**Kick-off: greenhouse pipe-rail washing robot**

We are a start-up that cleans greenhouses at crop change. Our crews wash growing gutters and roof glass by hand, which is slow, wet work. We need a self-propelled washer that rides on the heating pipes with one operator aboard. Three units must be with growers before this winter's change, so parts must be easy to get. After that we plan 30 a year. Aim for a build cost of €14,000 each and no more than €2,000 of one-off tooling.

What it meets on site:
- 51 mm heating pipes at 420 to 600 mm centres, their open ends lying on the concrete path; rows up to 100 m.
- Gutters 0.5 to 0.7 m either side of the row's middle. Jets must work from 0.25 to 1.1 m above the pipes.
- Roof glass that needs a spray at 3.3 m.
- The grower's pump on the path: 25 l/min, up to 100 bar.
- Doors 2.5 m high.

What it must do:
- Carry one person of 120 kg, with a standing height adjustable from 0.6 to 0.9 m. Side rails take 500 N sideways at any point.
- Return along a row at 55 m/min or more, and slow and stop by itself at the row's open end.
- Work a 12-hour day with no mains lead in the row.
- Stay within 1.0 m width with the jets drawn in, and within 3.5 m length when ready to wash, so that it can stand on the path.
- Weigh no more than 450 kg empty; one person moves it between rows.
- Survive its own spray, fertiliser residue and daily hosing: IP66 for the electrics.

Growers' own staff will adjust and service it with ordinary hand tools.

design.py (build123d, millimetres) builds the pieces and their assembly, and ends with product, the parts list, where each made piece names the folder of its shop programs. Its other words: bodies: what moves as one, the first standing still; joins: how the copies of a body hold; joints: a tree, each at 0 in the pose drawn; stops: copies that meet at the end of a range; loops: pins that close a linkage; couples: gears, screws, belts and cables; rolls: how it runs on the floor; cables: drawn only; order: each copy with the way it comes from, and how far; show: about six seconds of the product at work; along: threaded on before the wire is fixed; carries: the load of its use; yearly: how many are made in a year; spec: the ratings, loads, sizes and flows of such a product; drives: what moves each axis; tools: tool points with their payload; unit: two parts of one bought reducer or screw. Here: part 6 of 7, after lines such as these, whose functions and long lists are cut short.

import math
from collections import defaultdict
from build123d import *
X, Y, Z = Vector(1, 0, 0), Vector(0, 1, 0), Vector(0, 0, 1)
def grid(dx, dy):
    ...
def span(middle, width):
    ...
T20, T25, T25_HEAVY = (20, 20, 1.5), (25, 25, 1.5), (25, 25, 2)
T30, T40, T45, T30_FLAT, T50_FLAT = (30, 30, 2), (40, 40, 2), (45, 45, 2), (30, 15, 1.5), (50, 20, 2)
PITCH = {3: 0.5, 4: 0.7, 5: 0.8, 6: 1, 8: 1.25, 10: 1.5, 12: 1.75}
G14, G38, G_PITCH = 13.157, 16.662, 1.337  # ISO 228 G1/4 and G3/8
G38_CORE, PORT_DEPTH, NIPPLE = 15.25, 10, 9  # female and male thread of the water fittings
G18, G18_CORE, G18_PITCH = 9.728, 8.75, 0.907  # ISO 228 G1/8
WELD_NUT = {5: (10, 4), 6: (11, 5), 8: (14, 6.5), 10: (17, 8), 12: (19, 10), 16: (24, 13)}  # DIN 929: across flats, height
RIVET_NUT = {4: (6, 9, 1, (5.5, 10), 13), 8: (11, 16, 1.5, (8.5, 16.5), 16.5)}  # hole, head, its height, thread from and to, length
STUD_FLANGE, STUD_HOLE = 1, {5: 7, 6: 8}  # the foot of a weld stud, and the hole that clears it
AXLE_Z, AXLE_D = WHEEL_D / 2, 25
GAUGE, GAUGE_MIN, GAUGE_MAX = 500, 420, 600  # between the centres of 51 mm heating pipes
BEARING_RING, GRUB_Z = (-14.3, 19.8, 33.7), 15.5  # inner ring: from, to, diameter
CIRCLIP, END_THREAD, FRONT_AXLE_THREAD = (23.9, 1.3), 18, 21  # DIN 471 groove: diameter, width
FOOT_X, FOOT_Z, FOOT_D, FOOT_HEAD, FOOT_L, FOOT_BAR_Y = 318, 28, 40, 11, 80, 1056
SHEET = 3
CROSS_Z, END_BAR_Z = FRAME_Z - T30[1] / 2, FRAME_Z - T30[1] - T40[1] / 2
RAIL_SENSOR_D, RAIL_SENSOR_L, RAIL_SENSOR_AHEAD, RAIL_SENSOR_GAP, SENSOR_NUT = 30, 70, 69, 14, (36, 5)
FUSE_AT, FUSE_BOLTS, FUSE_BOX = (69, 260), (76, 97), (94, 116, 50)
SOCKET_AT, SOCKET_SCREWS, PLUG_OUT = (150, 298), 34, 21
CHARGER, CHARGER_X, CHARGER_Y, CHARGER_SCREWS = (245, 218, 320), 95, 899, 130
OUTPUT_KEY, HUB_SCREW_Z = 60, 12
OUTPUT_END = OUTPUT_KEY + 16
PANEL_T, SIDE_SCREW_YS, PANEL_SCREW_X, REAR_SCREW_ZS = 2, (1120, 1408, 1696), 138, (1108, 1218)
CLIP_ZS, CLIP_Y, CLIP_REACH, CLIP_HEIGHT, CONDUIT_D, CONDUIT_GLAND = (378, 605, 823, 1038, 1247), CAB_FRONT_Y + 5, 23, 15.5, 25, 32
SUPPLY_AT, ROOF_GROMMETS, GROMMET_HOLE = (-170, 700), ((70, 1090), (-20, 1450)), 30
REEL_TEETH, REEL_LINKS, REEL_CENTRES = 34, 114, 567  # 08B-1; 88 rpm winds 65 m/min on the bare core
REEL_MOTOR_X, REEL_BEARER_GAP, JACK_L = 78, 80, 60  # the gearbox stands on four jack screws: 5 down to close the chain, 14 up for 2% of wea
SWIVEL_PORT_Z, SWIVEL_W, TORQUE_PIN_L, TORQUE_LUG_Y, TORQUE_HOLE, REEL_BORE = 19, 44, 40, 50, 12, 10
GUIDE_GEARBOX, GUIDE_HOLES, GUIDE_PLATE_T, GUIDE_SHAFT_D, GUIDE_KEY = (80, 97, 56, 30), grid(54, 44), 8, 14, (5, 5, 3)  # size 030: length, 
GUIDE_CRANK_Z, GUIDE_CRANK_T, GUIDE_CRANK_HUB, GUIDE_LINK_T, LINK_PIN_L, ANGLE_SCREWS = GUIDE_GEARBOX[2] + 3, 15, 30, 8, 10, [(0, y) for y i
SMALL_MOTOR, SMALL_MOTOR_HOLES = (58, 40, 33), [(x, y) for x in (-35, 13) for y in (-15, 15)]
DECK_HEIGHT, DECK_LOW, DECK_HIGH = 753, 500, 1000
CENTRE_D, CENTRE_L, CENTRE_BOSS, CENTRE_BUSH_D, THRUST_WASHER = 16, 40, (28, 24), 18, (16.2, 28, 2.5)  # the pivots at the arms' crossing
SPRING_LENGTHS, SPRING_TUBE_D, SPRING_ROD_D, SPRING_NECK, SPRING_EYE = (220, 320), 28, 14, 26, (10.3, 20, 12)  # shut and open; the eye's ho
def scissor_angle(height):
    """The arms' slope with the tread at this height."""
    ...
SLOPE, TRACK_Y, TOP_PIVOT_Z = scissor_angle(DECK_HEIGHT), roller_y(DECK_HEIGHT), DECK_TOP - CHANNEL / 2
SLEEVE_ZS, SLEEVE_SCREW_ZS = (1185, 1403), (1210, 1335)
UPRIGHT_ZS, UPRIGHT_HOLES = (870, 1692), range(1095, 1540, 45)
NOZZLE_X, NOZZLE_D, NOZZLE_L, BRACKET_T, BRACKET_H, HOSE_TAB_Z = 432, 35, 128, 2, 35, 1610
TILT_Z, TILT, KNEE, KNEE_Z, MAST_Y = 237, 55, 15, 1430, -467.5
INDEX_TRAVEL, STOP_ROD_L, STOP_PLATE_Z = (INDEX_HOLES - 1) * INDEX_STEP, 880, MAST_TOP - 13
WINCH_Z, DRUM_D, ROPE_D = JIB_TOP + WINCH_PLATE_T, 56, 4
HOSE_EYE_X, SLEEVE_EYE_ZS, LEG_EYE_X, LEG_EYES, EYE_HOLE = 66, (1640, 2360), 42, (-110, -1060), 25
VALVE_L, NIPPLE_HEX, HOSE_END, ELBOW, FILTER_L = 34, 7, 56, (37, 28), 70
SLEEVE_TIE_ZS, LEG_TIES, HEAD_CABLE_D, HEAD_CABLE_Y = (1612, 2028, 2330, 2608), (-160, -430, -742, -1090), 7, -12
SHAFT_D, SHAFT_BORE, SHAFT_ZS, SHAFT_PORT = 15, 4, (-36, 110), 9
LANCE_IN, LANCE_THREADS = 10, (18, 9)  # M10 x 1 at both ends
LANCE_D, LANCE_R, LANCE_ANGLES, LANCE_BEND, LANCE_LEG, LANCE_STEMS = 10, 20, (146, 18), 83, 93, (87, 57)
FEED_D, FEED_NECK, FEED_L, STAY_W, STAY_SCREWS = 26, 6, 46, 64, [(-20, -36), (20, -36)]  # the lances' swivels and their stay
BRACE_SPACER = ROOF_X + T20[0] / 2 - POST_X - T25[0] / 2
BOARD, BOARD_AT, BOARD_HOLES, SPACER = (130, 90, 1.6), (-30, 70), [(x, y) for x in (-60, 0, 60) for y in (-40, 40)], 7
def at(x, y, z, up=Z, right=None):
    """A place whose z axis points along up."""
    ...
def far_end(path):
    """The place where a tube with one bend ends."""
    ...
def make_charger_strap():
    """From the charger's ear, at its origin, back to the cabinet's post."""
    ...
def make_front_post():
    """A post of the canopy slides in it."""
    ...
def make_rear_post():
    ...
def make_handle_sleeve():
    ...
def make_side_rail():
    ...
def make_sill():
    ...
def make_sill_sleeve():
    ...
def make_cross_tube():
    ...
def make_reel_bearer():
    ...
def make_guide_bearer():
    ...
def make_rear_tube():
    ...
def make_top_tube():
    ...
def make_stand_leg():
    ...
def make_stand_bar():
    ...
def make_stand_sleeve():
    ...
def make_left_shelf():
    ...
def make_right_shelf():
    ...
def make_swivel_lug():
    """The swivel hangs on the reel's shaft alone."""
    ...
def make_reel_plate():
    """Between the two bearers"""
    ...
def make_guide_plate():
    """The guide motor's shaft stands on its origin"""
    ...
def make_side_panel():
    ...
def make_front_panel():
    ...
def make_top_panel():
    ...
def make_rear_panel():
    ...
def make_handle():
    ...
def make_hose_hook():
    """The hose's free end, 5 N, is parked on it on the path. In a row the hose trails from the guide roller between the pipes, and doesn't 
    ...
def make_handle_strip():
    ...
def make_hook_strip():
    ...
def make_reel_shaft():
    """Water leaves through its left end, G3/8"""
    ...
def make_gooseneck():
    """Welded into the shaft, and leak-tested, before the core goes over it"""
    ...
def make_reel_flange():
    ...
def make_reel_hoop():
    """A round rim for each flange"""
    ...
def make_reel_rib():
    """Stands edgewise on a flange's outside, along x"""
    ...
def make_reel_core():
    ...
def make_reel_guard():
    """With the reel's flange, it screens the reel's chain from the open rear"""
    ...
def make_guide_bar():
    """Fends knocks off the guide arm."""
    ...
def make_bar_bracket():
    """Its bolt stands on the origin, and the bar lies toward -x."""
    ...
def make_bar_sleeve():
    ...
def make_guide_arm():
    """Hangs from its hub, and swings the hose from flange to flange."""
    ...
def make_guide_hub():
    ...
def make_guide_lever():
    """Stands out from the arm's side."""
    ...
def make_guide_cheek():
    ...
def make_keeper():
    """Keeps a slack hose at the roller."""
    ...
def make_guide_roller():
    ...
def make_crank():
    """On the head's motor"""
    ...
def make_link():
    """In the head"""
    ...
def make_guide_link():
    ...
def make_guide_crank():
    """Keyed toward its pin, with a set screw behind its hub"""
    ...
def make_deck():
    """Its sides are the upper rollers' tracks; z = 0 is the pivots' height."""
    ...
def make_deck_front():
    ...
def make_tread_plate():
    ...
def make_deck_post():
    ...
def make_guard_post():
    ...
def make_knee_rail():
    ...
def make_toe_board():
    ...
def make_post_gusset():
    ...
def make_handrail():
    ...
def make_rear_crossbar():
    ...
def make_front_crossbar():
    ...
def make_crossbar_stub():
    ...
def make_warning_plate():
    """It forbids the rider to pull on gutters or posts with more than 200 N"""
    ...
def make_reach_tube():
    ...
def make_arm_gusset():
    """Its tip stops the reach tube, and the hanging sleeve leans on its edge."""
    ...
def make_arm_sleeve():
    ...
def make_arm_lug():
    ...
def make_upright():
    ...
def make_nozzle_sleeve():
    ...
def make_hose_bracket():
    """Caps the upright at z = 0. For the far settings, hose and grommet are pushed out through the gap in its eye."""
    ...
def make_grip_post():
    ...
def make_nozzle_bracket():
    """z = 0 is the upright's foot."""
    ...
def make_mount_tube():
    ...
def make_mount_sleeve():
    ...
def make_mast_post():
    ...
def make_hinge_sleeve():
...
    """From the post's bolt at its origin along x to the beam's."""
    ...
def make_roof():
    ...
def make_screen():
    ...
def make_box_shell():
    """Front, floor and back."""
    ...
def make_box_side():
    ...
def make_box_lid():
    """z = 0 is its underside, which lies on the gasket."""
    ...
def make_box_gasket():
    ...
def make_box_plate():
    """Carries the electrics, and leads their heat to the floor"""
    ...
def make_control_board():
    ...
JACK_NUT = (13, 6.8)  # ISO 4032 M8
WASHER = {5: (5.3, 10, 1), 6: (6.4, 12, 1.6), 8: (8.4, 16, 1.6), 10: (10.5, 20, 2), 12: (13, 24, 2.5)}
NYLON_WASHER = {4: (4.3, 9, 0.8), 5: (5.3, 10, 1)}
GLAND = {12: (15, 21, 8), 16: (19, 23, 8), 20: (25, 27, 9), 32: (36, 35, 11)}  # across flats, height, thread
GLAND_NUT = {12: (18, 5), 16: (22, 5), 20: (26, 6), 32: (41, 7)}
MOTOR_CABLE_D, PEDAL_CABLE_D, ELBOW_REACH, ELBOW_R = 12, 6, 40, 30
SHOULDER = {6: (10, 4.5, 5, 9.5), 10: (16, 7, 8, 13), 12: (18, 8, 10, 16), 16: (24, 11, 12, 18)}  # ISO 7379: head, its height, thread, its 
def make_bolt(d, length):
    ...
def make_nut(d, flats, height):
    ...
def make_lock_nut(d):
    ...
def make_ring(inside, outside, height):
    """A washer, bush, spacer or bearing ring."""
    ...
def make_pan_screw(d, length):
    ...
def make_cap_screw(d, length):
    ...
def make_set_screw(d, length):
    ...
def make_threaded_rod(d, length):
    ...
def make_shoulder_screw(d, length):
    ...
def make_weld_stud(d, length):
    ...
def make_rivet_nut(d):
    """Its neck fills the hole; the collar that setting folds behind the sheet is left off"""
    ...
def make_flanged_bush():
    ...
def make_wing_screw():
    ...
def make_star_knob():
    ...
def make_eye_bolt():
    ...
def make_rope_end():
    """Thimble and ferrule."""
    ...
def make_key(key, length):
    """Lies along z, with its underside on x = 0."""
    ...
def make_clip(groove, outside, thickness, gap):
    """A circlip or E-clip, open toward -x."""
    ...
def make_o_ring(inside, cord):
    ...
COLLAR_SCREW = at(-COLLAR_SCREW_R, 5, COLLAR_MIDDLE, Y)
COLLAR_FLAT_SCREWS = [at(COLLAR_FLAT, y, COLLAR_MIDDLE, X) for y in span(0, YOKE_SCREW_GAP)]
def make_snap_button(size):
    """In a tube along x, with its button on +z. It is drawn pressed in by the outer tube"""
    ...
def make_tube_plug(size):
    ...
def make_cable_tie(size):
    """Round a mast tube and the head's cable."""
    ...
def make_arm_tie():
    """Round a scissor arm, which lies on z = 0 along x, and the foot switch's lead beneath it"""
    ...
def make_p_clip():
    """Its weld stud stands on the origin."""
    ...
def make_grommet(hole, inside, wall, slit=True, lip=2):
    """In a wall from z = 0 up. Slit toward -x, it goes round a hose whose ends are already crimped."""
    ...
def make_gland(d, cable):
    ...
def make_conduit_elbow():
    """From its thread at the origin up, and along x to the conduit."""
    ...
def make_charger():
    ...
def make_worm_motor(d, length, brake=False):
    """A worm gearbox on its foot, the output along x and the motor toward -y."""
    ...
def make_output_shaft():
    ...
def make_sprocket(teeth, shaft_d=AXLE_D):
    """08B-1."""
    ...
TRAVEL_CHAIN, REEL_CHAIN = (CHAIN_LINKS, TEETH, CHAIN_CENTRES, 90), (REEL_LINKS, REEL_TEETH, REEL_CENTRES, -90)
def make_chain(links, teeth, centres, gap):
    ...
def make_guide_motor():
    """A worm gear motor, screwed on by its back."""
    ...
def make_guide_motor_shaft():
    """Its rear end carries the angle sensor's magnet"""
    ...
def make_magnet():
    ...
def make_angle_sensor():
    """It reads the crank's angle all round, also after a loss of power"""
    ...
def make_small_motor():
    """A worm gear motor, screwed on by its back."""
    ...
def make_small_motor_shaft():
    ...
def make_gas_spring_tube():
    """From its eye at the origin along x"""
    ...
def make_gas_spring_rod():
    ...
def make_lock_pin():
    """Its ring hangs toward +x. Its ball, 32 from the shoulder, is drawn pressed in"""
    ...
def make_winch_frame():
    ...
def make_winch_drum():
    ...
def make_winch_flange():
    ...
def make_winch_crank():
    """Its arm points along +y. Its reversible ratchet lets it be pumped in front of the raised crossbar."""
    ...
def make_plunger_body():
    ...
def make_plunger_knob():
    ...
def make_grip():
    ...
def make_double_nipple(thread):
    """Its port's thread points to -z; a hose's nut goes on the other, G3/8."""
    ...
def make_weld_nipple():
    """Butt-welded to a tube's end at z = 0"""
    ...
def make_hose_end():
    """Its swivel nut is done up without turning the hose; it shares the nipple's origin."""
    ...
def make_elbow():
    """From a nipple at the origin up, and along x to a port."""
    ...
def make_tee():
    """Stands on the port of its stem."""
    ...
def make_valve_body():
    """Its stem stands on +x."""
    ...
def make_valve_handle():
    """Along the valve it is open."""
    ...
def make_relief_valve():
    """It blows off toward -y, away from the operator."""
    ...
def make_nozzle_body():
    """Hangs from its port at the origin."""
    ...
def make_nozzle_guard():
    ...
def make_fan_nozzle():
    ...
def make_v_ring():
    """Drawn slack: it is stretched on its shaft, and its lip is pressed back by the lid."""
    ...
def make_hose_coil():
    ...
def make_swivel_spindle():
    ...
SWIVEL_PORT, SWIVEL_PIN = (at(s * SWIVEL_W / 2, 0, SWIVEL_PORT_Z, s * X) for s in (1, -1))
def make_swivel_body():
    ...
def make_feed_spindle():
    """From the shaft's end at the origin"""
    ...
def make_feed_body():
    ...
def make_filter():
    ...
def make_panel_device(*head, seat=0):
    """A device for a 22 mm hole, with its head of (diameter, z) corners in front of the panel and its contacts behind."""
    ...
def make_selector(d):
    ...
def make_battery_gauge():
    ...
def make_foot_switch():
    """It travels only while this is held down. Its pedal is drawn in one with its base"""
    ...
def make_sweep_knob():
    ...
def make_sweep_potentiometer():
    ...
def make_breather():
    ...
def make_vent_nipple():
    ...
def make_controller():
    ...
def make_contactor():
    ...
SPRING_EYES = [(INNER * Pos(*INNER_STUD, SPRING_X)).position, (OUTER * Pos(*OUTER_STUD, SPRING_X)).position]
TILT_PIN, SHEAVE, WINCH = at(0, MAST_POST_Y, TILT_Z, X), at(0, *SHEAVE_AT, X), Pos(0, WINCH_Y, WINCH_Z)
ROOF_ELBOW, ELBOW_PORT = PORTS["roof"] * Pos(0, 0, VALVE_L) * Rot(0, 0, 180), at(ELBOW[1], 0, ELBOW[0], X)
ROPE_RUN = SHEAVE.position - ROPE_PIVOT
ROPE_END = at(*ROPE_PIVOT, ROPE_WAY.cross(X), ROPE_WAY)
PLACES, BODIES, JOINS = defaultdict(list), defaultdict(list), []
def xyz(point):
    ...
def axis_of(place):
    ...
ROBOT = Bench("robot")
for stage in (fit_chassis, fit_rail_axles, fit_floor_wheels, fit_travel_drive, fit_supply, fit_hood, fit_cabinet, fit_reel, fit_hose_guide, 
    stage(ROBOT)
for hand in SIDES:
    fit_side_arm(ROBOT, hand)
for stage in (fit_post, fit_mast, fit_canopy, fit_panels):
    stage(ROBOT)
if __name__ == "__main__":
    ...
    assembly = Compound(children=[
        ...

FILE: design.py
        *(PLACES["Shoulder screw 16x40"] * make_shoulder_screw(CENTRE_D, CENTRE_L)),  # Shoulder screw 16x40
        *(PLACES["Lock nut M12"] * make_lock_nut(12)),  # Lock nut M12
        *(PLACES["Arm tie"] * make_arm_tie()),  # Arm tie
        *(PLACES["Gas spring tube"] * make_gas_spring_tube()),  # Gas spring tube
        *(PLACES["Gas spring rod"] * make_gas_spring_rod()),  # Gas spring rod
        *(PLACES["E-clip 9"] * make_clip(9, 18.5, 1.1, 7.6)),  # E-clip 9
        *(PLACES["Shoulder screw 10x10"] * make_shoulder_screw(10, 10)),  # Shoulder screw 10x10
        *(PLACES["Bolt M8x16"] * make_bolt(8, 16)),  # Bolt M8x16
        *(PLACES["Lock nut M8"] * make_lock_nut(8)),  # Lock nut M8
        *(PLACES["Deck"] * make_deck()),  # Deck
        *(PLACES["Deck front"] * make_deck_front()),  # Deck front
        *(PLACES["Deck post"] * make_deck_post()),  # Deck post
        *(PLACES["Guard post"] * make_guard_post()),  # Guard post
        *(PLACES["Knee rail"] * make_knee_rail()),  # Knee rail
        *(PLACES["Post gusset"] * make_post_gusset()),  # Post gusset
        *(PLACES["Toe board"] * make_toe_board()),  # Toe board
        *(PLACES["Deck eye"] * make_deck_eye()),  # Deck eye
        *(PLACES["Weld nut M5"] * make_nut(5, *WELD_NUT[5])),  # Weld nut M5
        *(PLACES["Tread plate"] * make_tread_plate()),  # Tread plate
        *(PLACES["Pan screw M5x8"] * make_pan_screw(5, 8)),  # Pan screw M5x8
        *(PLACES["Foot switch"] * make_foot_switch()),  # Foot switch
        *(PLACES["Pan screw M5x10"] * make_pan_screw(5, 10)),  # Pan screw M5x10
        *(PLACES["Lock pin"] * make_lock_pin()),  # Lock pin
        *(PLACES["Charger"] * make_charger()),  # Charger
        *(PLACES["Conduit elbow"] * make_conduit_elbow()),  # Conduit elbow
        *(PLACES["Gland nut M32"] * make_nut(32, *GLAND_NUT[32])),  # Gland nut M32
        *(PLACES["Sill"] * make_sill()),  # Sill
        *(PLACES["Front post"] * make_front_post()),  # Front post
        *(PLACES["Side rail"] * make_side_rail()),  # Side rail
        *(PLACES["Rear post"] * make_rear_post()),  # Rear post
        *(PLACES["Cross tube"] * make_cross_tube()),  # Cross tube
        *(PLACES["Rear tube"] * make_rear_tube()),  # Rear tube
        *(PLACES["Top tube"] * make_top_tube()),  # Top tube
        *(PLACES["Sill sleeve"] * make_sill_sleeve()),  # Sill sleeve
        *(PLACES["Handle sleeve"] * make_handle_sleeve()),  # Handle sleeve
        *(PLACES["Reel bearer"] * make_reel_bearer()),  # Reel bearer
        *(PLACES["Reel plate"] * make_reel_plate()),  # Reel plate
        *(PLACES["Guide bearer"] * make_guide_bearer()),  # Guide bearer
        *(PLACES["Guide plate"] * make_guide_plate()),  # Guide plate
        *(PLACES["Left shelf"] * make_left_shelf()),  # Left shelf
        *(PLACES["Right shelf"] * make_right_shelf()),  # Right shelf
        *(PLACES["Stand leg"] * make_stand_leg()),  # Stand leg
        *(PLACES["Stand bar"] * make_stand_bar()),  # Stand bar
        *(PLACES["Stand sleeve"] * make_stand_sleeve()),  # Stand sleeve
        *(PLACES["Weld stud M5x10"] * make_weld_stud(5, 10)),  # Weld stud M5x10
        *(PLACES["Tube plug 20"] * make_tube_plug(T20)),  # Tube plug 20
        *(PLACES["Front panel"] * make_front_panel()),  # Front panel
        *(PLACES["Panel grommet"] * make_grommet(GROMMET_HOLE, 24, PANEL_T)),  # Panel grommet
        *(PLACES["Bolt M8x80"] * make_bolt(8, 80)),  # Bolt M8x80
        *(PLACES["Reel shaft"] * make_reel_shaft()),  # Reel shaft
        *(PLACES["Reel flange"] * make_reel_flange()),  # Reel flange
        *(PLACES["Reel core"] * make_reel_core()),  # Reel core
        *(PLACES["Reel hoop"] * make_reel_hoop()),  # Reel hoop
        *(PLACES["Reel rib"] * make_reel_rib()),  # Reel rib
        *(PLACES["Gooseneck"] * make_gooseneck()),  # Gooseneck
        *(PLACES["Weld nipple"] * make_weld_nipple()),  # Weld nipple
        *(PLACES["Nipple G3/8"] * make_double_nipple(G38)),  # Nipple G3/8
        *(PLACES["Hose end G3/8"] * make_hose_end()),  # Hose end G3/8
        *(PLACES["Hose"] * make_hose_coil()),  # Hose
        *(PLACES["Reel sprocket"] * make_sprocket(REEL_TEETH)),  # Reel sprocket
        *(PLACES["Bolt M10x35"] * make_bolt(10, 35)),  # Bolt M10x35
        *(PLACES["Swivel body"] * make_swivel_body()),  # Swivel body
        *(PLACES["Swivel spindle"] * make_swivel_spindle()),  # Swivel spindle
        *(PLACES["Swivel lug"] * make_swivel_lug()),  # Swivel lug
        *(PLACES["Swivel grommet"] * make_grommet(TORQUE_HOLE, 5.8, SHEET, slit=False, lip=1)),  # Swivel grommet
        *(PLACES["Shoulder screw 6x40"] * make_shoulder_screw(6, TORQUE_PIN_L)),  # Shoulder screw 6x40
        *(PLACES["Filter"] * make_filter()),  # Filter
        *(PLACES["Reel motor"] * make_worm_motor(90, 190)),  # Reel motor
        *(PLACES["Reel motor shaft"] * make_output_shaft()),  # Reel motor shaft
        *(PLACES["Bolt M8x60"] * make_bolt(8, JACK_L)),  # Bolt M8x60
        *(PLACES["Nut M8"] * make_nut(8, *JACK_NUT)),  # Nut M8
        *(PLACES["Reel chain"] * make_chain(*REEL_CHAIN)),  # Reel chain
        *(PLACES["Reel guard"] * make_reel_guard()),  # Reel guard
        *(PLACES["Jog switch"] * make_selector(30)),  # Jog switch
        *(PLACES["Guide motor"] * make_guide_motor()),  # Guide motor
        *(PLACES["Guide motor shaft"] * make_guide_motor_shaft()),  # Guide motor shaft
        *(PLACES["Magnet"] * make_magnet()),  # Magnet
        *(PLACES["Key 5x5x14"] * make_key(GUIDE_KEY, GUIDE_CRANK_T - 1)),  # Key 5x5x14
        *(PLACES["Guide crank"] * make_guide_crank()),  # Guide crank
        *(PLACES["Cap screw M6x16"] * make_cap_screw(6, 16)),  # Cap screw M6x16

        *(PLACES["Angle sensor"] * make_angle_sensor()),  # Angle sensor
        *(PLACES["Guide link"] * make_guide_link()),  # Guide link
        *(PLACES["Crank"] * make_crank()),  # Crank
        *(PLACES["Set screw M5x6"] * make_set_screw(5, 6)),  # Set screw M5x6
        *(PLACES["Cap screw M4x10"] * make_cap_screw(4, 10)),  # Cap screw M4x10
        *(PLACES["Guide arm"] * make_guide_arm()),  # Guide arm
        *(PLACES["Guide hub"] * make_guide_hub()),  # Guide hub
        *(PLACES["Guide lever"] * make_guide_lever()),  # Guide lever
        *(PLACES["Guide cheek"] * make_guide_cheek()),  # Guide cheek
        *(PLACES["Keeper"] * make_keeper()),  # Keeper
        *(PLACES["Flanged bush"] * make_flanged_bush()),  # Flanged bush
        *(PLACES["Guide roller"] * make_guide_roller()),  # Guide roller
        *(PLACES["Shoulder screw 10x60"] * make_shoulder_screw(10, 60)),  # Shoulder screw 10x60
        *(PLACES["Shoulder screw 12x100"] * make_shoulder_screw(12, 100)),  # Shoulder screw 12x100
        *(PLACES["Link"] * make_link()),  # Link
        *(PLACES["Shoulder screw 6x5"] * make_shoulder_screw(6, 5)),  # Shoulder screw 6x5
        *(PLACES["Guide bar"] * make_guide_bar()),  # Guide bar
        *(PLACES["Bar bracket"] * make_bar_bracket()),  # Bar bracket
        *(PLACES["Bar sleeve"] * make_bar_sleeve()),  # Bar sleeve
        *(PLACES["Tube plug 25"] * make_tube_plug(T25_HEAVY)),  # Tube plug 25
        *(PLACES["Bolt M8x65"] * make_bolt(8, 65)),  # Bolt M8x65
        *(PLACES["Handle strip"] * make_handle_strip()),  # Handle strip
        *(PLACES["Handle"] * make_handle()),  # Handle
        *(PLACES["Bolt M6x40"] * make_bolt(6, 40)),  # Bolt M6x40
        *(PLACES["Lock nut M6"] * make_lock_nut(6)),  # Lock nut M6
        *(PLACES["Hook strip"] * make_hook_strip()),  # Hook strip
        *(PLACES["Hose hook"] * make_hose_hook()),  # Hose hook
        *(PLACES["Box shell"] * make_box_shell()),  # Box shell
        *(PLACES["Box side"] * make_box_side()),  # Box side
        *(PLACES["Rivet nut M4"] * make_rivet_nut(4)),  # Rivet nut M4
        *(PLACES["Weld stud M6x30"] * make_weld_stud(6, 30)),  # Weld stud M6x30
        *(PLACES["Weld stud M6x16"] * make_weld_stud(6, 16)),  # Weld stud M6x16
        *(PLACES["Box plate"] * make_box_plate()),  # Box plate
        *(PLACES["Board spacer"] * make_ring(3.2, 6, SPACER)),  # Board spacer
        *(PLACES["Control board"] * make_control_board()),  # Control board
        *(PLACES["Pan screw M3x12"] * make_pan_screw(3, 12)),  # Pan screw M3x12
        *(PLACES["Motor controller"] * make_controller()),  # Motor controller
        *(PLACES["Contactor"] * make_contactor()),  # Contactor
        *(PLACES["Washer M6"] * make_ring(*WASHER[6])),  # Washer M6
        *(PLACES["Gland M32"] * make_gland(32, CONDUIT_D)),  # Gland M32
        *(PLACES["Gland M20"] * make_gland(20, MOTOR_CABLE_D)),  # Gland M20
        *(PLACES["Gland nut M20"] * make_nut(20, *GLAND_NUT[20])),  # Gland nut M20
        *(PLACES["Gland M16"] * make_gland(16, HEAD_CABLE_D)),  # Gland M16
        *(PLACES["Gland nut M16"] * make_nut(16, *GLAND_NUT[16])),  # Gland nut M16
        *(PLACES["Stop legend"] * make_ring(22.3, 52, 1)),  # Stop legend
        *(PLACES["Speed knob"] * make_panel_device((30, 0), (30, 5), (24, 6), (22, 24))),  # Speed knob
        *(PLACES["Panel nut"] * make_nut(22, 27, 6)),  # Panel nut
        *(PLACES["Direction switch"] * make_selector(30)),  # Direction switch
        *(PLACES["Stop button"] * make_panel_device((29.5, 1), (29.5, 14), (22, 14), (22, 22), (40, 24), (40, 33), (28, 39), seat=1)),  # Stop button
        *(PLACES["Start button"] * make_panel_device((30, 0), (30, 9), (24, 11))),  # Start button
        *(PLACES["Battery gauge"] * make_battery_gauge()),  # Battery gauge
        *(PLACES["Isolator"] * make_selector(44)),  # Isolator
        *(PLACES["Box lid"] * make_box_lid()),  # Box lid
        *(PLACES["Box gasket"] * make_box_gasket()),  # Box gasket
        *(PLACES["Sounder"] * make_panel_device((24, 0), (24, 14), (42, 14), (42, 22), (36, 25))),  # Sounder
        *(PLACES["Pan screw M4x12"] * make_pan_screw(4, 12)),  # Pan screw M4x12
        *(PLACES["Handrail"] * make_handrail()),  # Handrail
        *(PLACES["Bolt M6x35"] * make_bolt(6, 35)),  # Bolt M6x35
        *(PLACES["Rear crossbar"] * make_rear_crossbar()),  # Rear crossbar
        *(PLACES["Front crossbar"] * make_front_crossbar()),  # Front crossbar
        *(PLACES["Crossbar stub"] * make_crossbar_stub()),  # Crossbar stub
        *(PLACES["Warning plate"] * make_warning_plate()),  # Warning plate
        *(PLACES["Stainless weld nut M8"] * make_nut(8, *WELD_NUT[8])),  # Stainless weld nut M8
        *(PLACES["Stainless weld nut M6"] * make_nut(6, *WELD_NUT[6])),  # Stainless weld nut M6
        *(PLACES["Bolt M8x40"] * make_bolt(8, 40)),  # Bolt M8x40
        *(PLACES["Reach tube"] * make_reach_tube()),  # Reach tube
        *(PLACES["Arm gusset"] * make_arm_gusset()),  # Arm gusset
        *(PLACES["Reach button"] * make_snap_button(T25_HEAVY)),  # Reach button
        *(PLACES["Arm sleeve"] * make_arm_sleeve()),  # Arm sleeve
        *(PLACES["Arm lug"] * make_arm_lug()),  # Arm lug
        *(PLACES["Friction washer"] * make_ring(8.4, 22, 2.5)),  # Friction washer
        *(PLACES["Bolt M8x50"] * make_bolt(8, 50)),  # Bolt M8x50
        *(PLACES["Wing screw"] * make_wing_screw()),  # Wing screw
        *(PLACES["Upright"] * make_upright()),  # Upright
        *(PLACES["Hose bracket"] * make_hose_bracket()),  # Hose bracket
        *(PLACES["Nozzle sleeve"] * make_nozzle_sleeve()),  # Nozzle sleeve
        *(PLACES["Grip post"] * make_grip_post()),  # Grip post
        *(PLACES["Grip"] * make_grip()),  # Grip
        *(PLACES["Bracket grommet"] * make_grommet(EYE_HOLE, 19, BRACKET_T)),  # Bracket grommet
        *(PLACES["Nozzle bracket"] * make_nozzle_bracket()),  # Nozzle bracket
        *(PLACES["Nozzle body"] * make_nozzle_body()),  # Nozzle body
        *(PLACES["Nozzle guard"] * make_nozzle_guard()),  # Nozzle guard
        *(PLACES["Nipple G1/4"] * make_double_nipple(G14)),  # Nipple G1/4
        *(PLACES["Mast post"] * make_mast_post()),  # Mast post
        *(PLACES["Mount tube"] * make_mount_tube()),  # Mount tube
        *(PLACES["Mount sleeve"] * make_mount_sleeve()),  # Mount sleeve
        *(PLACES["Hinge sleeve"] * make_hinge_sleeve()),  # Hinge sleeve
        *(PLACES["Jib"] * make_jib()),  # Jib
        *(PLACES["Brace"] * make_brace()),  # Brace
        *(PLACES["Left fork"] * make_left_fork()),  # Left fork
        *(PLACES["Prop cheek"] * make_prop_cheek()),  # Prop cheek
        *(PLACES["Right fork"] * make_right_fork()),  # Right fork
        *(PLACES["Prop cap"] * make_prop_cap()),  # Prop cap
        *(PLACES["Prop tube"] * make_prop_tube()),  # Prop tube
        *(PLACES["Winch plate"] * make_winch_plate()),  # Winch plate
        *(PLACES["Manifold bracket"] * make_manifold_bracket()),  # Manifold bracket
        *(PLACES["Sheave"] * make_sheave()),  # Sheave
        *(PLACES["Shoulder screw 10x50"] * make_shoulder_screw(10, 50)),  # Shoulder screw 10x50
        *(PLACES["Winch frame"] * make_winch_frame()),  # Winch frame
        *(PLACES["Winch drum"] * make_winch_drum()),  # Winch drum
        *(PLACES["Winch flange"] * make_winch_flange()),  # Winch flange
        *(PLACES["Winch crank"] * make_winch_crank()),  # Winch crank
        *(PLACES["Manifold"] * make_manifold()),  # Manifold
        *(PLACES["Valve body"] * make_valve_body()),  # Valve body
        *(PLACES["Valve handle"] * make_valve_handle()),  # Valve handle
        *(PLACES["Relief valve"] * make_relief_valve()),  # Relief valve
        *(PLACES["Elbow"] * make_elbow()),  # Elbow
        *(PLACES["Bolt M10x45"] * make_bolt(10, 45)),  # Bolt M10x45
        *(PLACES["Mast leg"] * make_mast_leg()),  # Mast leg
        *(PLACES["Mast tube"] * make_mast_tube()),  # Mast tube
        *(PLACES["Leg eye"] * make_leg_eye()),  # Leg eye
        *(PLACES["Leg sleeve"] * make_leg_sleeve()),  # Leg sleeve
        *(PLACES["Stop plate"] * make_stop_plate()),  # Stop plate
        *(PLACES["Rod M6x880"] * make_threaded_rod(6, STOP_ROD_L)),  # Rod M6x880
        *(PLACES["Nut M6"] * make_nut(6, 10, 5.2)),  # Nut M6
        *(PLACES["Eye grommet"] * make_grommet(EYE_HOLE, 19, SHEET)),  # Eye grommet
        *(PLACES["Foot plate"] * make_foot_plate()),  # Foot plate
        *(PLACES["Eye bolt"] * make_eye_bolt()),  # Eye bolt
        *(PLACES["Rope end"] * make_rope_end()),  # Rope end
        *(PLACES["Mast sleeve"] * make_mast_sleeve()),  # Mast sleeve
        *(PLACES["Mast cap"] * make_mast_cap()),  # Mast cap
        *(PLACES["Sleeve eye"] * make_sleeve_eye()),  # Sleeve eye
        *(PLACES["Tee bracket"] * make_tee_bracket()),  # Tee bracket
        *(PLACES["Head bracket"] * make_head_bracket()),  # Head bracket
        *(PLACES["Weld nut M16x1.5"] * make_nut(16, *WELD_NUT[16])),  # Weld nut M16x1.5
        *(PLACES["Tee"] * make_tee()),  # Tee
        *(PLACES["Rear lid"] * make_rear_lid()),  # Rear lid
        *(PLACES["O-ring 213x3"] * make_o_ring(213, 3)),  # O-ring 213x3
        *(PLACES["Head motor"] * make_small_motor()),  # Head motor
        *(PLACES["Head motor shaft"] * make_small_motor_shaft()),  # Head motor shaft
        *(PLACES["Nylon washer M4"] * make_ring(*NYLON_WASHER[4])),  # Nylon washer M4
        *(PLACES["Cap screw M4x14"] * make_cap_screw(4, 14)),  # Cap screw M4x14
        *(PLACES["Head shaft"] * make_head_shaft()),  # Head shaft
        *(PLACES["Head lever"] * make_head_lever()),  # Head lever
        *(PLACES["Head gear"] * make_head_gear()),  # Head gear
        *(PLACES["Set screw M5x5"] * make_set_screw(5, 5)),  # Set screw M5x5
        *(PLACES["Head ring"] * make_head_ring()),  # Head ring
        *(PLACES["Head tab"] * make_head_tab()),  # Head tab
        *(PLACES["Gland M12"] * make_gland(12, HEAD_CABLE_D)),  # Gland M12
        *(PLACES["Gland nut M12"] * make_nut(12, *GLAND_NUT[12])),  # Gland nut M12
        *(PLACES["Nylon washer M5"] * make_ring(*NYLON_WASHER[5])),  # Nylon washer M5
        *(PLACES["Pan screw M5x5"] * make_pan_screw(5, 5)),  # Pan screw M5x5
        *(PLACES["Vent nipple"] * make_vent_nipple()),  # Vent nipple
        *(PLACES["Front lid"] * make_front_lid()),  # Front lid
        *(PLACES["Bearing outer ring"] * make_ring(18.4, 24, 5)),  # Bearing outer ring
        *(PLACES["Bearing inner ring"] * make_ring(SHAFT_D, 17.9, 5)),  # Bearing inner ring
        *(PLACES["Sweep knob"] * make_sweep_knob()),  # Sweep knob
        *(PLACES["Sweep potentiometer"] * make_sweep_potentiometer()),  # Sweep potentiometer
        *(PLACES["Breather"] * make_breather()),  # Breather
        *(PLACES["Cap screw M5x80"] * make_cap_screw(5, 80)),  # Cap screw M5x80
        *(PLACES["V-ring"] * make_v_ring()),  # V-ring
        *(PLACES["Seal cap"] * make_seal_cap()),  # Seal cap
        *(PLACES["Short lance"] * make_short_lance()),  # Short lance
        *(PLACES["Thin nut M10x1"] * make_nut(10, 16, 5)),  # Thin nut M10x1
        *(PLACES["Fan nozzle"] * make_fan_nozzle()),  # Fan nozzle
        *(PLACES["Long lance"] * make_long_lance()),  # Long lance
        *(PLACES["Feed swivel body"] * make_feed_body()),  # Feed swivel body
        *(PLACES["Feed swivel spindle"] * make_feed_spindle()),  # Feed swivel spindle
        *(PLACES["Swivel stay"] * make_swivel_stay()),  # Swivel stay
        *(PLACES["Cap screw M5x10"] * make_cap_screw(5, 10)),  # Cap screw M5x10
        *(PLACES["Plunger body"] * make_plunger_body()),  # Plunger body
        *(PLACES["Plunger knob"] * make_plunger_knob()),  # Plunger knob
        *(PLACES["Sleeve tie"] * make_cable_tie(T45)),  # Sleeve tie
        *(PLACES["Leg tie"] * make_cable_tie(T40)),  # Leg tie
        *(PLACES["Washer M12"] * make_ring(*WASHER[12])),  # Washer M12
        *(PLACES["Shoulder screw 12x60"] * make_shoulder_screw(12, 60)),  # Shoulder screw 12x60
        *(PLACES["Prop rod"] * make_prop_rod()),  # Prop rod
        *(PLACES["Prop rest"] * make_prop_rest()),  # Prop rest
        *(PLACES["Star knob"] * make_star_knob()),  # Star knob
        *(PLACES["Roof beam"] * make_roof_beam()),  # Roof beam
        *(PLACES["Canopy bar"] * make_canopy_bar()),  # Canopy bar
        *(PLACES["Canopy post"] * make_canopy_post()),  # Canopy post
        *(PLACES["Knee brace"] * make_knee_brace()),  # Knee brace
        *(PLACES["Brace spacer"] * make_ring(6.4, 12, BRACE_SPACER)),  # Brace spacer
        *(PLACES["Beam sleeve"] * make_beam_sleeve()),  # Beam sleeve
        *(PLACES["Bolt M6x45"] * make_bolt(6, 45)),  # Bolt M6x45
        *(PLACES["Post button"] * make_snap_button(T25)),  # Post button
        *(PLACES["Screen beam"] * make_screen_beam()),  # Screen beam
        *(PLACES["Screen"] * make_screen()),  # Screen
        *(PLACES["Tapping screw 3.5x9.5"] * make_pan_screw(3.5, 9.5)),  # Tapping screw 3.5x9.5
        *(PLACES["Roof"] * make_roof()),  # Roof
        *(PLACES["Top panel"] * make_top_panel()),  # Top panel
        *(PLACES["Rear panel"] * make_rear_panel()),  # Rear panel
        *(PLACES["Side panel"] * make_side_panel()),  # Side panel
        *(PLACES["P-clip"] * make_p_clip()),  # P-clip
        *(PLACES["Charger strap"] * make_charger_strap()),  # Charger strap
        *(PLACES["Washer M5"] * make_ring(*WASHER[5])),  # Washer M5
        *(PLACES["Lock nut M5"] * make_lock_nut(5)),  # Lock nut M5
        *(PLACES["Bolt M5x16"] * make_bolt(5, 16)),  # Bolt M5x16
    ])


# ---------------------------------------------------------------- product

STEEL, SHEET_STEEL, STAINLESS, ALUMINIUM, ACETAL = "mild steel S235", "steel DC01", "stainless steel 304", "aluminium 6061-T6", "acetal (POM)"
SHEET_ALUMINIUM = "aluminium 5052-H32"
GREY, RED, BRIGHT, BLACK = "#3c464c paint", "#dc0f12 paint", "stainless steel", "black plastic"
STANDARDS = {"Bolt": "ISO4017", "Lock nut": "ISO7040", "Nut": "ISO4032", "Thin nut": "ISO4035", "Washer": "ISO7089", "Nylon washer": "NYLON", "Cap screw": "ISO4762",
             "Pan screw": "ISO7045", "Tapping screw": "TAPPING", "Set screw": "ISO4026", "O-ring": "ORING", "E-clip": "DIN6799", "Rod": "ROD"}


def made(material, finish, *names):
    return {name: {"folder": name.lower().replace(" ", "_"), "material": material, "finish": finish} for name in names}


def bought(what, material, finish, grams, *threads, **more):
    return {"bought": what, "material": material, "finish": finish, "grams": grams, **({"threads": list(threads)} if threads else {}), **more}


def thread(male, d, start, end, place=Location(), pitch=None):
    """A thread along the z axis of place."""
    return {"male": male, "d": d, "pitch": pitch or PITCH.get(d, G_PITCH), "from": xyz(place * Pos(0, 0, start)), "to": xyz(place * Pos(0, 0, end))}


def nipple(d=G38):
    return thread(True, d, 0, -NIPPLE)


def port(place, d=G38):
    return thread(False, d, 0, -PORT_DEPTH, place)


def weld_nut(d, size, material, finish):
    return bought(f"weld nut DIN 929 {size}", material, finish, d * d // 10, thread(False, d, 0, WELD_NUT[d][1], pitch=PITCH.get(d, 1.5)))


def panel_device(what, finish, grams):
    return bought(what, "PA6", finish, grams, thread(True, 22, 0, -14, pitch=1))


CLAMP_THREAD, OUTPUT_THREAD = thread(False, 5, -6, -20, COLLAR_SCREW), thread(False, 8, OUTPUT_END, OUTPUT_END - END_THREAD)
UCP = "pillow block with a sealed 205 insert bearing for a 25 mm shaft"
CASTOR = "swivel castor 80 x 35, polyurethane, M10 stem, 130 kg"
WHEEL = "polyurethane-tyred wheel 180 x 45 with a roller bearing for a 20 mm axle, 350 kg"
TRAVEL_MOTOR = "DC worm gear motor 24 V 500 W, 15:1, 200 rpm, with spring brake and hand release, IP66"
REEL_MOTOR = "DC worm gear motor 24 V 250 W, 15:1, 200 rpm, with two-channel Hall encoder, IP66"
GUIDE_GEARMOTOR, HEAD_GEARMOTOR = "brushless worm gear motor size 030, 24 V 40 W, 6 rpm, 20 N m, 45 N m peak, with driver, IP66", "worm gear motor 24 V 12 W, 30 rpm, 1.8 N m"
GAS_SPRING = "gas spring with eyes 14/28, stroke 100, length 320, 1450 N, damped both ways"
TRACK_ROLLER_UNIT = "sealed needle bearing track roller NATR 15, 15 x 35 x 19, stainless, 17 kN static"
HAND_WINCH = "hand winch 250 kg with 4:1 gearbox, load brake and ratchet crank"
ROPE_UNIT = "eye bolt M8 x 60 with a 4 mm wire rope swaged to it over a thimble"
PLUNGER_UNIT = "spring index plunger M16x1.5, pin 8, travel 8"
BALL_VALVE = "mini ball valve G3/8 male to female, 120 bar"
TURBO, SWIVEL_UNIT = "turbo nozzle 030, 250 bar, G1/4", "angle swivel G3/8, 250 bar, ball bearing, PTFE seal"
FEED_SWIVEL = "in-line swivel G1/8 male to G3/8 female, 250 bar, ball bearing, PTFE seal, leak hole"

PIECES = {
    **made(STEEL, GREY, "Tray", "Front wall", "Rear wall", "Tail wall", "Middle beam", "Rail", "Nose bar", "Tail bar", "Castor bar", "Foot bar", "Mount bar", "Left cover", "Right cover",
           "Left tail cover", "Right tail cover", "Axle cheek", "Middle axle", "Axle bearer", "Rear pad", "Travel plate", "Battery strap", "Battery cleat", "Battery stop", "Deck eye", "Sensor plate", "Notch cover", "Slot plate", "Swivel lug", "Charger strap", "Hood", "Riser", "Left channel", "Right channel", "Stop block",
           "Base front", "Deck", "Deck front", "Deck post", "Knee rail", "Post gusset", "Toe board", "Sill", "Front post", "Side rail", "Rear post", "Cross tube", "Rear tube",
           "Top tube", "Reel bearer", "Guide bearer", "Reel plate", "Guide plate", "Left shelf", "Right shelf", "Stand leg", "Stand bar", "Castor sleeve", "Rail sleeve", "Sill sleeve",
           "Handle sleeve", "Stand sleeve", "Guide arm", "Guide hub", "Guide lever", "Guide cheek", "Keeper"),
    **made(SHEET_STEEL, GREY, "Chain guard", "Guard skirt"),
    **made(SHEET_ALUMINIUM, GREY, "Hatch lid", "Fuse lid", "Reel guard"),
    **made(ALUMINIUM, GREY, "Castor arm"),
    **made("structural steel S355", GREY, "Guard post"),
    **made("structural steel S355", RED, "Inner arm", "Outer arm", "Low slide rod", "Low pivot rod", "Top slide rod", "Top pivot rod", "Inner stud", "Outer stud", "Pivot boss"),
    **made(SHEET_ALUMINIUM, RED, "Front panel", "Top panel", "Rear panel", "Side panel"),
    **made(STEEL, RED, "Head ring", "Head tab"),
    **made(STAINLESS, RED, "Reel shaft", "Gooseneck", "Reel flange", "Reel core", "Reel hoop", "Reel rib"),
    **made(SHEET_STEEL, "#dedfe1 paint", "Box shell", "Box side", "Box lid"),
    **made("stainless steel 420", BRIGHT, "Front axle", "Drive axle", "Middle pin", "Wheel stub"),
    **made("steel C45", "zinc steel", "Rail roller", "Front roller"),
    **made(STAINLESS, BRIGHT, "Guide bar", "Bar bracket", "Bar sleeve", "Handle strip", "Handle", "Hook strip", "Hose hook", "Handrail", "Rear crossbar", "Front crossbar", "Crossbar stub", "Reach tube", "Arm gusset",
           "Arm sleeve", "Arm lug", "Upright", "Nozzle sleeve", "Beam sleeve", "Hose bracket", "Grip post", "Nozzle bracket", "Mast post", "Mount tube", "Mount sleeve", "Hinge sleeve", "Jib", "Brace", "Left fork",
           "Right fork", "Prop cheek", "Prop cap", "Prop tube", "Prop rod", "Prop rest", "Winch plate", "Manifold bracket", "Mast leg", "Mast tube", "Leg sleeve", "Leg eye", "Foot plate",
           "Mast sleeve", "Mast cap", "Sleeve eye", "Tee bracket", "Head bracket", "Crank", "Head lever", "Head shaft", "Short lance", "Long lance", "Roof beam", "Canopy bar", "Canopy post",
           "Knee brace", "Screen beam", "Roller yoke", "Stop plate", "Swivel stay"),
    **made("brass C360", "brass", "Head gear"),
    **made("brass C360", "nickel", "Manifold"),
    **made("phosphor bronze", "bronze", "Link", "Guide link"),
    **made(STEEL, "zinc steel", "Count disc", "Guide crank"),
    **made(ALUMINIUM, "aluminium", "Front lid", "Rear lid"),
    **made(SHEET_ALUMINIUM, "aluminium", "Tread plate", "Box plate"),
    **made(ACETAL, "white plastic", "Floor wheel", "Middle roller", "Guide roller", "Sheave"),
    **made(ACETAL, BLACK, "Seal cap"),
    **made("PC", "frosted clear", "Roof", "Screen"),
    **made("foam", "black rubber", "Box gasket"),
    **made("FR4", "green", "Control board"),
    **{name: {"bought": f"{standard} {name.split()[-1]}", **({} if standard in ("NYLON", "ORING") else {"material": STAINLESS, "finish": BRIGHT})}
       for name in PLACES for kind, standard in STANDARDS.items() if name.rsplit(" ", 1)[0] == kind},
    **{f"Weld nut M{d}": weld_nut(d, f"M{d}", STEEL, "steel") for d in (5, 6, 8, 10)},
    **{f"Stainless weld nut M{d}": weld_nut(d, f"M{d} A2", STAINLESS, BRIGHT) for d in (6, 8)},
    "Weld nut M16x1.5": weld_nut(16, "M16x1.5 A2", STAINLESS, BRIGHT),
    **{f"Weld stud M{d}x{length}": bought(f"weld stud ISO 13918 PT M{d} x {length}", STEEL, "steel", round(d * d * length / 180, 1), thread(True, d, STUD_FLANGE, length))
       for d, length in ((5, 10), (6, 16), (6, 30))},
    **{f"Rivet nut M{d}": bought(f"blind rivet nut M{d}, flat head, {end} end, sheet 0.5-3", STEEL, "zinc steel", grams, thread(False, d, *[-z for z in RIVET_NUT[d][3]]))
       for d, end, grams in ((4, "closed", 2), (8, "open", 6.7))},
    **{f"Spring washer M{d}": bought(f"spring lock washer M{d}, DIN 127 B", "stainless spring steel 301", BRIGHT, grams) for d, grams in ((8, 1.8), (10, 3))},
    **{f"Shoulder screw {d}x{length}": bought(f"shoulder screw ISO 7379 {d} x {length}, M{SHOULDER[d][2]}", "alloy steel 42CrMo4", "zinc steel", round(d * d * (length + 3 * d) / 160),
                                              thread(True, SHOULDER[d][2], -length, -length - SHOULDER[d][3]))
       for d, length in ((6, 5), (6, 40), (10, 10), (10, 50), (10, 60), (12, 60), (12, 100), (CENTRE_D, CENTRE_L))},
    **{f"Key {size}": bought(f"parallel key DIN 6885 A {size}", STAINLESS, BRIGHT, grams) for size, grams in (("5x5x14", 2.5), ("6x6x25", 7), ("8x7x25", 10), ("8x7x125", 54))},
    **{f"Tube plug {size}": bought(f"ribbed tube plug {size} x {size}", "LDPE", BLACK, size // 5) for size in (20, 25, 30, 40)},
    **{f"Gland M{d}": bought(f"{'conduit' if d == CONDUIT_GLAND else 'cable'} gland M{d}x1.5, IP68", "PA6", BLACK, d - 6, thread(True, d, 0, -GLAND[d][2], pitch=1.5)) for d in GLAND},
    **{f"Gland nut M{d}": bought(f"gland lock nut M{d}x1.5", "PA6", BLACK, d // 8, thread(False, d, 0, GLAND_NUT[d][1], pitch=1.5)) for d in GLAND},
    **{f"{name} grommet": bought(f"slit rubber grommet {size}", "rubber EPDM", "black rubber", 4) for name, size in (("Panel", "30 x 24 x 2"), ("Bracket", "25 x 19 x 2"), ("Eye", "25 x 19 x 3"))},
    "Conduit elbow": bought("conduit elbow M32x1.5 for 25 mm conduit, IP68", "PA6", BLACK, 45, thread(True, CONDUIT_GLAND, 0, -GLAND[CONDUIT_GLAND][2], pitch=1.5)),
    "Tube plug 30x15": bought("ribbed tube plug 30 x 15", "LDPE", BLACK, 3),
    "Bush 16x18x10": bought("bronze-backed PTFE plain bush 16 x 18 x 10, 250 MPa static", "phosphor bronze", "bronze", 4),
    "Thrust washer": bought("plastic thrust washer 16.2 x 28 x 2.5", "PA6", "white plastic", 1.2),
    "Track roller inner ring": bought(TRACK_ROLLER_UNIT, "stainless steel 420", BRIGHT, 50),
    "Track roller outer ring": bought(TRACK_ROLLER_UNIT, "stainless steel 420", BRIGHT, 50),
    "Roller circlip": bought("external circlip DIN 471 15 x 1", "stainless spring steel 301", BRIGHT, 0.8, flexible=True),
    "Flanged bush": bought("flanged plain bush 12 x 14 x 15, flange 20, plastic", "PA6", "grey plastic", 1.1),
    "Circlip": bought("external circlip DIN 471 25 x 1.2", "spring steel", "blackened steel", 2, flexible=True),
    "Large washer": bought("thick washer 8.4 x 30 x 4", STAINLESS, BRIGHT, 20),
    "Packing washer": bought("thick washer DIN 7349 10.5 x 25 x 4", STAINLESS, BRIGHT, 13),
    "Shim washer": bought("washer 10.5 x 25 x 1.5", STAINLESS, BRIGHT, 5),
    "Clamp collar": bought("slit clamp collar 25 x 50 x 15 for bearings, with a mounting flat and two M4 holes", STAINLESS, BRIGHT, 140, CLAMP_THREAD,
                           *[thread(False, 4, 0, -7, place) for place in COLLAR_FLAT_SCREWS]),
    "Keyed collar": bought("slit clamp collar 25 x 50 x 15, with keyway 8 and two counterbored face holes", STAINLESS, BRIGHT, 150, CLAMP_THREAD),
    "Reach button": bought("snap button 8 on a V-spring, for a tube 21 inside", "stainless spring steel 301", BRIGHT, 6, flexible=True),
    "Post button": bought("snap button 8 on a V-spring, for a tube 22 inside", "stainless spring steel 301", BRIGHT, 6, flexible=True),
    "Friction washer": bought("nylon friction washer 8.4 x 22 x 2.5", "PA6", "white plastic", 1),
    "Board spacer": bought("spacer sleeve 3.2 x 6 x 7", "PA6", "white plastic", 0.2),
    "Brace spacer": bought("spacer sleeve 6.4 x 12 x 6.5", STAINLESS, BRIGHT, 4),
    "Disc spacer": bought("spacer sleeve 8.4 x 20 x 12", STAINLESS, BRIGHT, 24),
    "Vent nipple": bought("vent nipple M5 with a membrane, IP66", STAINLESS, BRIGHT, 3, thread(True, 5, 0, -5)),
    "Wing screw": bought("wing screw DIN 316 M8 x 16", STAINLESS, BRIGHT, 22, thread(True, 8, 0, -16)),
    "Star knob": bought("star knob 32, M6 x 12", "PA6", BLACK, 14, thread(True, 6, 0, -12)),
    "Eye bolt": bought(ROPE_UNIT, STAINLESS, BRIGHT, 70, thread(True, 8, -20, -60)),
    "Rope end": bought(ROPE_UNIT, STAINLESS, BRIGHT, 18),
    "Lock pin": bought("detent pin 10 x 30 with ring, 47 kN double shear", STAINLESS, BRIGHT, 33),
    "Sleeve tie": bought("cable tie 4.8 x 250", "PA6", BLACK, 1.5, flexible=True),
    "Leg tie": bought("cable tie 4.8 x 200", "PA6", BLACK, 1.3, flexible=True),
    "Arm tie": bought("cable tie 4.8 x 160", "PA6", BLACK, 1, flexible=True),
    "P-clip": bought("P-clip 25 x 15, rubber lined", STAINLESS, BRIGHT, 16),
    "Grip": bought("handle grip with flange, for 22 mm tube", "rubber", "black rubber", 60),
    "Warning plate": bought("engraved warning plate 100 x 20 x 1, self-adhesive", SHEET_ALUMINIUM, "aluminium", 5),
    "Pillow block": bought(UCP, "cast iron", "dark grey paint", 715),
    "Bearing insert": bought(UCP, "bearing steel 100Cr6", "bright steel", 86, thread(False, 6, AXLE_D / 2, BEARING_RING[2] / 2, at(0, 0, GRUB_Z, Y))),
    "Bearing outer ring": {"bought": "BEARING 6802"},
    "Bearing inner ring": {"bought": "BEARING 6802"},
    "Roller bearing outer ring": {"bought": "BEARING 6005"},
    "Roller bearing inner ring": {"bought": "BEARING 6005"},
    "V-ring": bought("V-ring seal VS-14, for shafts of 13.5 to 15.5", "rubber NBR", "black rubber", 1),
    "Castor head": bought(CASTOR, STEEL, "zinc steel", 110, thread(True, 10, 0, 44)),
    "Castor fork": bought(CASTOR, STEEL, "zinc steel", 210),
    "Castor wheel": bought(CASTOR, "TPU", "#e6d80c plastic", 170),
    "Levelling foot": bought("levelling foot M10 x 70 with a locking patch, base 40, 300 kg", STAINLESS, BRIGHT, 88, thread(True, 10, FOOT_HEAD, FOOT_L)),
    "Wheel centre": bought(WHEEL, "PA6", "#b9bcc0 plastic", 363),
    "Wheel tyre": bought(WHEEL, "TPU", "black rubber", 524),
    "Sprocket": bought("sprocket 08B-1, 15 teeth, bore 25, keyway 8", "steel C45", "steel", 303, thread(False, 6, 15.8, 22.5, at(0, 0, HUB_SCREW_Z, X))),
    "Axle sprocket": bought("sprocket 08B-1, 15 teeth, bore 28, keyway 8", "steel C45", "steel", 275, thread(False, 6, 17.3, 22.5, at(0, 0, HUB_SCREW_Z, X))),
    "Chain": bought("roller chain 08B-1, simplex, 54 pitches", "steel", "steel", 480),
    "Reel sprocket": bought("sprocket 08B-1, 34 teeth, bore 25, keyway 8", "steel C45", "zinc steel", 980, thread(False, 6, 15.8, 22.5, at(0, 0, HUB_SCREW_Z, X))),
    "Reel chain": bought("roller chain 08B-1, simplex, nickel-plated, 114 pitches", "steel", "nickel", 1010),
    "Swivel grommet": bought("rubber grommet 12 x 6 x 3", "rubber EPDM", "black rubber", 1),
    "Travel motor": bought(TRAVEL_MOTOR, "aluminium A380", "black paint", 8600),
    "Travel motor shaft": bought(TRAVEL_MOTOR, "steel C45", "steel", 400, OUTPUT_THREAD),
    "Reel motor": bought(REEL_MOTOR, "aluminium A380", "black paint", 5600),
    "Reel motor shaft": bought(REEL_MOTOR, "steel C45", "steel", 400, OUTPUT_THREAD),
    "Head motor": bought(HEAD_GEARMOTOR, "zinc", "steel", 370, *[thread(False, 4, 0, 8, Pos(p)) for p in SMALL_MOTOR_HOLES]),
    "Guide motor": bought(GUIDE_GEARMOTOR, "aluminium A380", "black paint", 1900, *[thread(False, 6, 0, 11, Pos(p)) for p in GUIDE_HOLES]),
    "Angle sensor": bought("Hall angle sensor, 360 degrees, 5 V, output 0.5 to 4.5 V, IP67", "PA6", BLACK, 20),
    "Magnet": {"bought": "MAGNET 6x3"},
    "Guide motor shaft": bought(GUIDE_GEARMOTOR, "steel C45", "steel", 95),
    "Head motor shaft": bought(HEAD_GEARMOTOR, "steel C45", "steel", 13),
    "Gas spring tube": bought(GAS_SPRING, STEEL, "black paint", 330),
    "Gas spring rod": bought(GAS_SPRING, "steel C45", "chrome", 230),
    "Winch frame": bought(HAND_WINCH, STEEL, "zinc steel", 900),
    "Winch drum": bought(HAND_WINCH, STEEL, "zinc steel", 700),
    "Winch flange": bought(HAND_WINCH, STEEL, "#e6d80c paint", 190),
    "Winch crank": bought(HAND_WINCH, STEEL, "zinc steel", 480),
    "Plunger body": bought(PLUNGER_UNIT, STAINLESS, BRIGHT, 35, thread(True, 16, 0, 13, pitch=1.5)),
    "Plunger knob": bought(PLUNGER_UNIT, "PA6", BLACK, 25),
    "Hose": bought("wire-braid pressure hose DN10, 17 outside, 120 m, 180 bar", "rubber NBR", "black rubber", 36000),
    **{f"Nipple {size}": bought(f"double nipple {size} x G3/8, 60 degree cone", STAINLESS, BRIGHT, grams, nipple(d), thread(True, G38, NIPPLE_HEX, NIPPLE_HEX + NIPPLE))
       for size, d, grams in (("G1/4", G14, 29), ("G3/8", G38, 40))},
    "Hose end G3/8": bought("crimped hose end DN10 with swivel nut G3/8, 60 degree cone", STAINLESS, BRIGHT, 65, thread(False, G38, NIPPLE_HEX + 1, NIPPLE_HEX + NIPPLE)),
    "Elbow": bought("swivel elbow G3/8 male to female", STAINLESS, BRIGHT, 90, nipple(), port(ELBOW_PORT)),

    "Weld nipple": bought("weld nipple G3/8, 60 degree cone, for tube 14 x 2", STAINLESS, BRIGHT, 23, thread(True, G38, NIPPLE_HEX, NIPPLE_HEX + NIPPLE)),
    "Tee": bought("tee G3/8 female", STAINLESS, BRIGHT, 140, *map(port, TEE_PORTS)),
    "Valve body": bought(BALL_VALVE, STAINLESS, BRIGHT, 72, nipple(), port(Pos(0, 0, VALVE_L))),
    "Valve handle": bought(BALL_VALVE, STAINLESS, BRIGHT, 9),
    "Relief valve": bought("pressure relief valve G3/8, 100 bar", STAINLESS, BRIGHT, 130, nipple()),
    "Filter": bought("in-line pressure filter G3/8, 100 mesh", STAINLESS, BRIGHT, 260, nipple(), port(Pos(0, 0, FILTER_L))),
    "Swivel body": bought(SWIVEL_UNIT, "brass C360", "brass", 370, port(SWIVEL_PORT), thread(False, 5, 0, -12, SWIVEL_PIN)),
    "Swivel spindle": bought(SWIVEL_UNIT, STAINLESS, BRIGHT, 30, nipple()),
    "Feed swivel body": bought(FEED_SWIVEL, STAINLESS, BRIGHT, 120, port(Pos(0, 0, FEED_L))),
    "Feed swivel spindle": bought(FEED_SWIVEL, STAINLESS, BRIGHT, 27, thread(True, G18, 0, 2 - SHAFT_PORT, pitch=G18_PITCH)),
    "Nozzle body": bought(TURBO, STAINLESS, BRIGHT, 230, port(Location(), G14)),
    "Nozzle guard": bought(TURBO, "PP", "#1428c8 plastic", 35),
    "Fan nozzle": bought("flat fan nozzle 15 degrees, size 030, M10x1 female", "brass C360", "brass", 22, thread(False, 10, 0, -8, pitch=1)),
    "Battery": bought("lead gel battery 12 V 70 Ah, M6 terminals, carrying handles, 260 x 168 x 214", "PP", "grey plastic", 21500),
    "Rod sleeve": bought("rubber tube 8 x 12, 208 long", "rubber EPDM", "black rubber", 15),
    **{f"{kind} trim": bought(f"self-adhesive edge trim for 3 mm sheet, {length} long", "rubber EPDM", "black rubber", grams) for kind, length, grams in (("Cleat", 650, 48), ("Stop", 180, 13))},
    "Terminal cap": bought("insulating cap for a battery terminal of 16", "rubber EPDM", "black rubber", 5),
    "Fuse box": bought("fuse box IP66 with two 40 A string fuses, a 25 A charging fuse and a minus stud", "PC", "grey plastic", 350, *[thread(False, 6, 0, 12, Pos(p)) for p in grid(*FUSE_BOLTS)]),
    "Charger": bought("battery charger 24 V 20 A, IP66, in a carrying case", "PP", "#10b418 plastic", 4500, *[thread(False, 8, 0, 12, Pos(x, 0)) for x in span(0, CHARGER_SCREWS)]),
    "Head socket": bought("angled panel socket, 4 poles, 10 A, IP66, keyed", "zinc", "grey paint", 70, *[thread(False, 4, 0, 7, Pos(0, y)) for y in span(0, SOCKET_SCREWS)]),
    "Head plug": bought("cable plug, 4 poles, 10 A, IP66, keyed", "zinc", "grey paint", 60),
    "Sensor": bought("inductive sensor M12, flush, 24 V, 4 mm range, IP68", STAINLESS, BRIGHT, 30, thread(True, 12, 0, 70, pitch=1)),
    "Rail sensor": bought("inductive sensor M30, quasi-flush, 24 V, 22 mm range, IP68", STAINLESS, BRIGHT, 150, thread(True, RAIL_SENSOR_D, 0, RAIL_SENSOR_L, pitch=1.5)),
    "Sensor nut": bought("sensor nut M30x1.5", STAINLESS, BRIGHT, 16, thread(False, RAIL_SENSOR_D, 0, SENSOR_NUT[1], pitch=1.5)),
    "Foot switch": bought("flat foot switch 24 V 3 A, one NO and one NC contact, IP67", "PA6", BLACK, 110),
    "Motor controller": bought("four-quadrant DC motor controller 24 V, 70 A peak", "aluminium 6063-T6", "black paint", 280),
    "Contactor": bought("contactor 24 V DC, 80 A", "PA6", BLACK, 350),
    "Speed knob": panel_device("speed potentiometer 5 kohm with knob, 22 mm, IP66", BLACK, 35),
    "Direction switch": panel_device("selector switch forward-off-reverse, 22 mm, IP66", "grey plastic", 45),
    "Jog switch": panel_device("spring-return selector switch forward-off-reverse, with an enabling contact of 6 A, 22 mm, IP66", BLACK, 55),
    "Stop button": panel_device("latching emergency stop button, two NC contacts of 10 A, 22 mm, IP66", "#d01010 plastic", 60),
    "Start button": panel_device("push button, 22 mm, IP66", "dark grey plastic", 35),
    "Battery gauge": panel_device("battery gauge and hour counter 24 V, 22 mm, IP66", BLACK, 40),
    "Isolator": panel_device("battery isolator switch 24 V 100 A, 22 mm, IP66", "#d01010 plastic", 110),
    "Sounder": panel_device("sounder 24 V 20 mA, 22 mm, IP66", BLACK, 25),
    "Stop legend": bought("emergency stop collar 52, for a 22 mm hole", "PC", "#e6d80c plastic", 3),
    "Panel nut": bought("panel nut M22x1", "PA6", BLACK, 3, thread(False, 22, 0, 6, pitch=1)),
    "Sweep knob": bought("sealed speed control 24 V 2 A with knob, M10 bush", "PA6", BLACK, 30, thread(True, 10, -10, -23, pitch=0.75)),
    "Sweep potentiometer": bought("sealed speed control 24 V 2 A with knob, M10 bush", "PA6", BLACK, 15, thread(False, 10, 0, 9, pitch=0.75)),
    "Breather": bought("breather plug M12x1.5, IP66", "PA6", BLACK, 6, thread(True, 12, 0, -10, pitch=1.5)),
}
PIECES["Head shaft"]["threads"] = [thread(False, LANCE_D, SHAFT_ZS[1], SHAFT_ZS[1] - LANCE_IN - 1, pitch=1), thread(False, G18, SHAFT_ZS[0], SHAFT_ZS[0] + SHAFT_PORT, pitch=G18_PITCH)]
for lance_name, lance_path in zip(("Long lance", "Short lance"), LANCE_PATHS):
    PIECES[lance_name]["threads"] = [thread(True, LANCE_D, 0, LANCE_THREADS[0], pitch=1), thread(True, LANCE_D, 0, -LANCE_THREADS[1], far_end(lance_path), pitch=1)]


def hinge(name, on, moves, place, span_=None, **more):
    return {"name": name, "type": "hinge", "on": on, "moves": moves, "at": xyz(place), "axis": xyz(axis_of(place)), **({"range": list(span_)} if span_ else {}), **more}


def slide(name, on, moves, place, span_, **more):
    return {**hinge(name, on, moves, place, span_, **more), "type": "slide"}


def free(body, on, place):
    """A wheel or link that turns all round."""
    return hinge(body, on, body, place)


def stop(joint, value, *between):
    return {"joint": joint, "at": value, "between": list(between)}


def pin(first, second, place):
    return {"between": [first, second], "at": xyz(place), "axis": xyz(axis_of(place))}


def copy_on(piece, body):
    return next(copy for copy in BODIES[body] if copy.rsplit("-", 1)[0] == piece)


def copy_near(piece, place):
    gaps = [(copy.position - Vector(xyz(place))).length for copy in PLACES[piece]]
    return f"{piece}-{gaps.index(min(gaps)) + 1}"


def drawn_out(name, body, place, travel, bolt, slider):
    """A slide that a bolt clamps; its tip stands in a seat, whose ends stop it."""
    JOINTS.append(slide(name, "chassis", body, place, (0, travel), holds_by=[bolt, slider]))
    STOPS.extend(stop(name, value, bolt, slider) for value in (0, travel))


PINS_OUT, PROP_TRAVEL, SHOW_TURNS = 42, 290, 3
FOOT_TURNS = [round(360 * mm / PITCH[10]) for mm in (-FOOT_Z, END_BAR_Z - T40[1] / 2 - FOOT_HEAD - FOOT_Z)]  # from the floor to 15 above the pipes
SPRING_STROKE = [round(length - (SPRING_EYES[1] - SPRING_EYES[0]).length, 1) for length in SPRING_LENGTHS]
LIFT = (round(scissor_angle(DECK_LOW) - SLOPE, 2), round(scissor_angle(DECK_HIGH) - SLOPE, 2))
GAUGES = ((GAUGE_MIN - GAUGE) / 2, (GAUGE_MAX - GAUGE) / 2)
ARM_HEIGHTS = (SLEEVE_ZS[1] - UPRIGHT_ZS[1], SLEEVE_ZS[0] - UPRIGHT_ZS[0] - BRACKET_H)
ROPE_OUT = (TILT_PIN * Rot(0, 0, TILT) * TILT_PIN.inverse() * ROPE_END).position - SHEAVE.position
DRUM_DEGREES = 360 * (ROPE_OUT.length - ROPE_RUN.length) / (math.pi * (DRUM_D + ROPE_D))
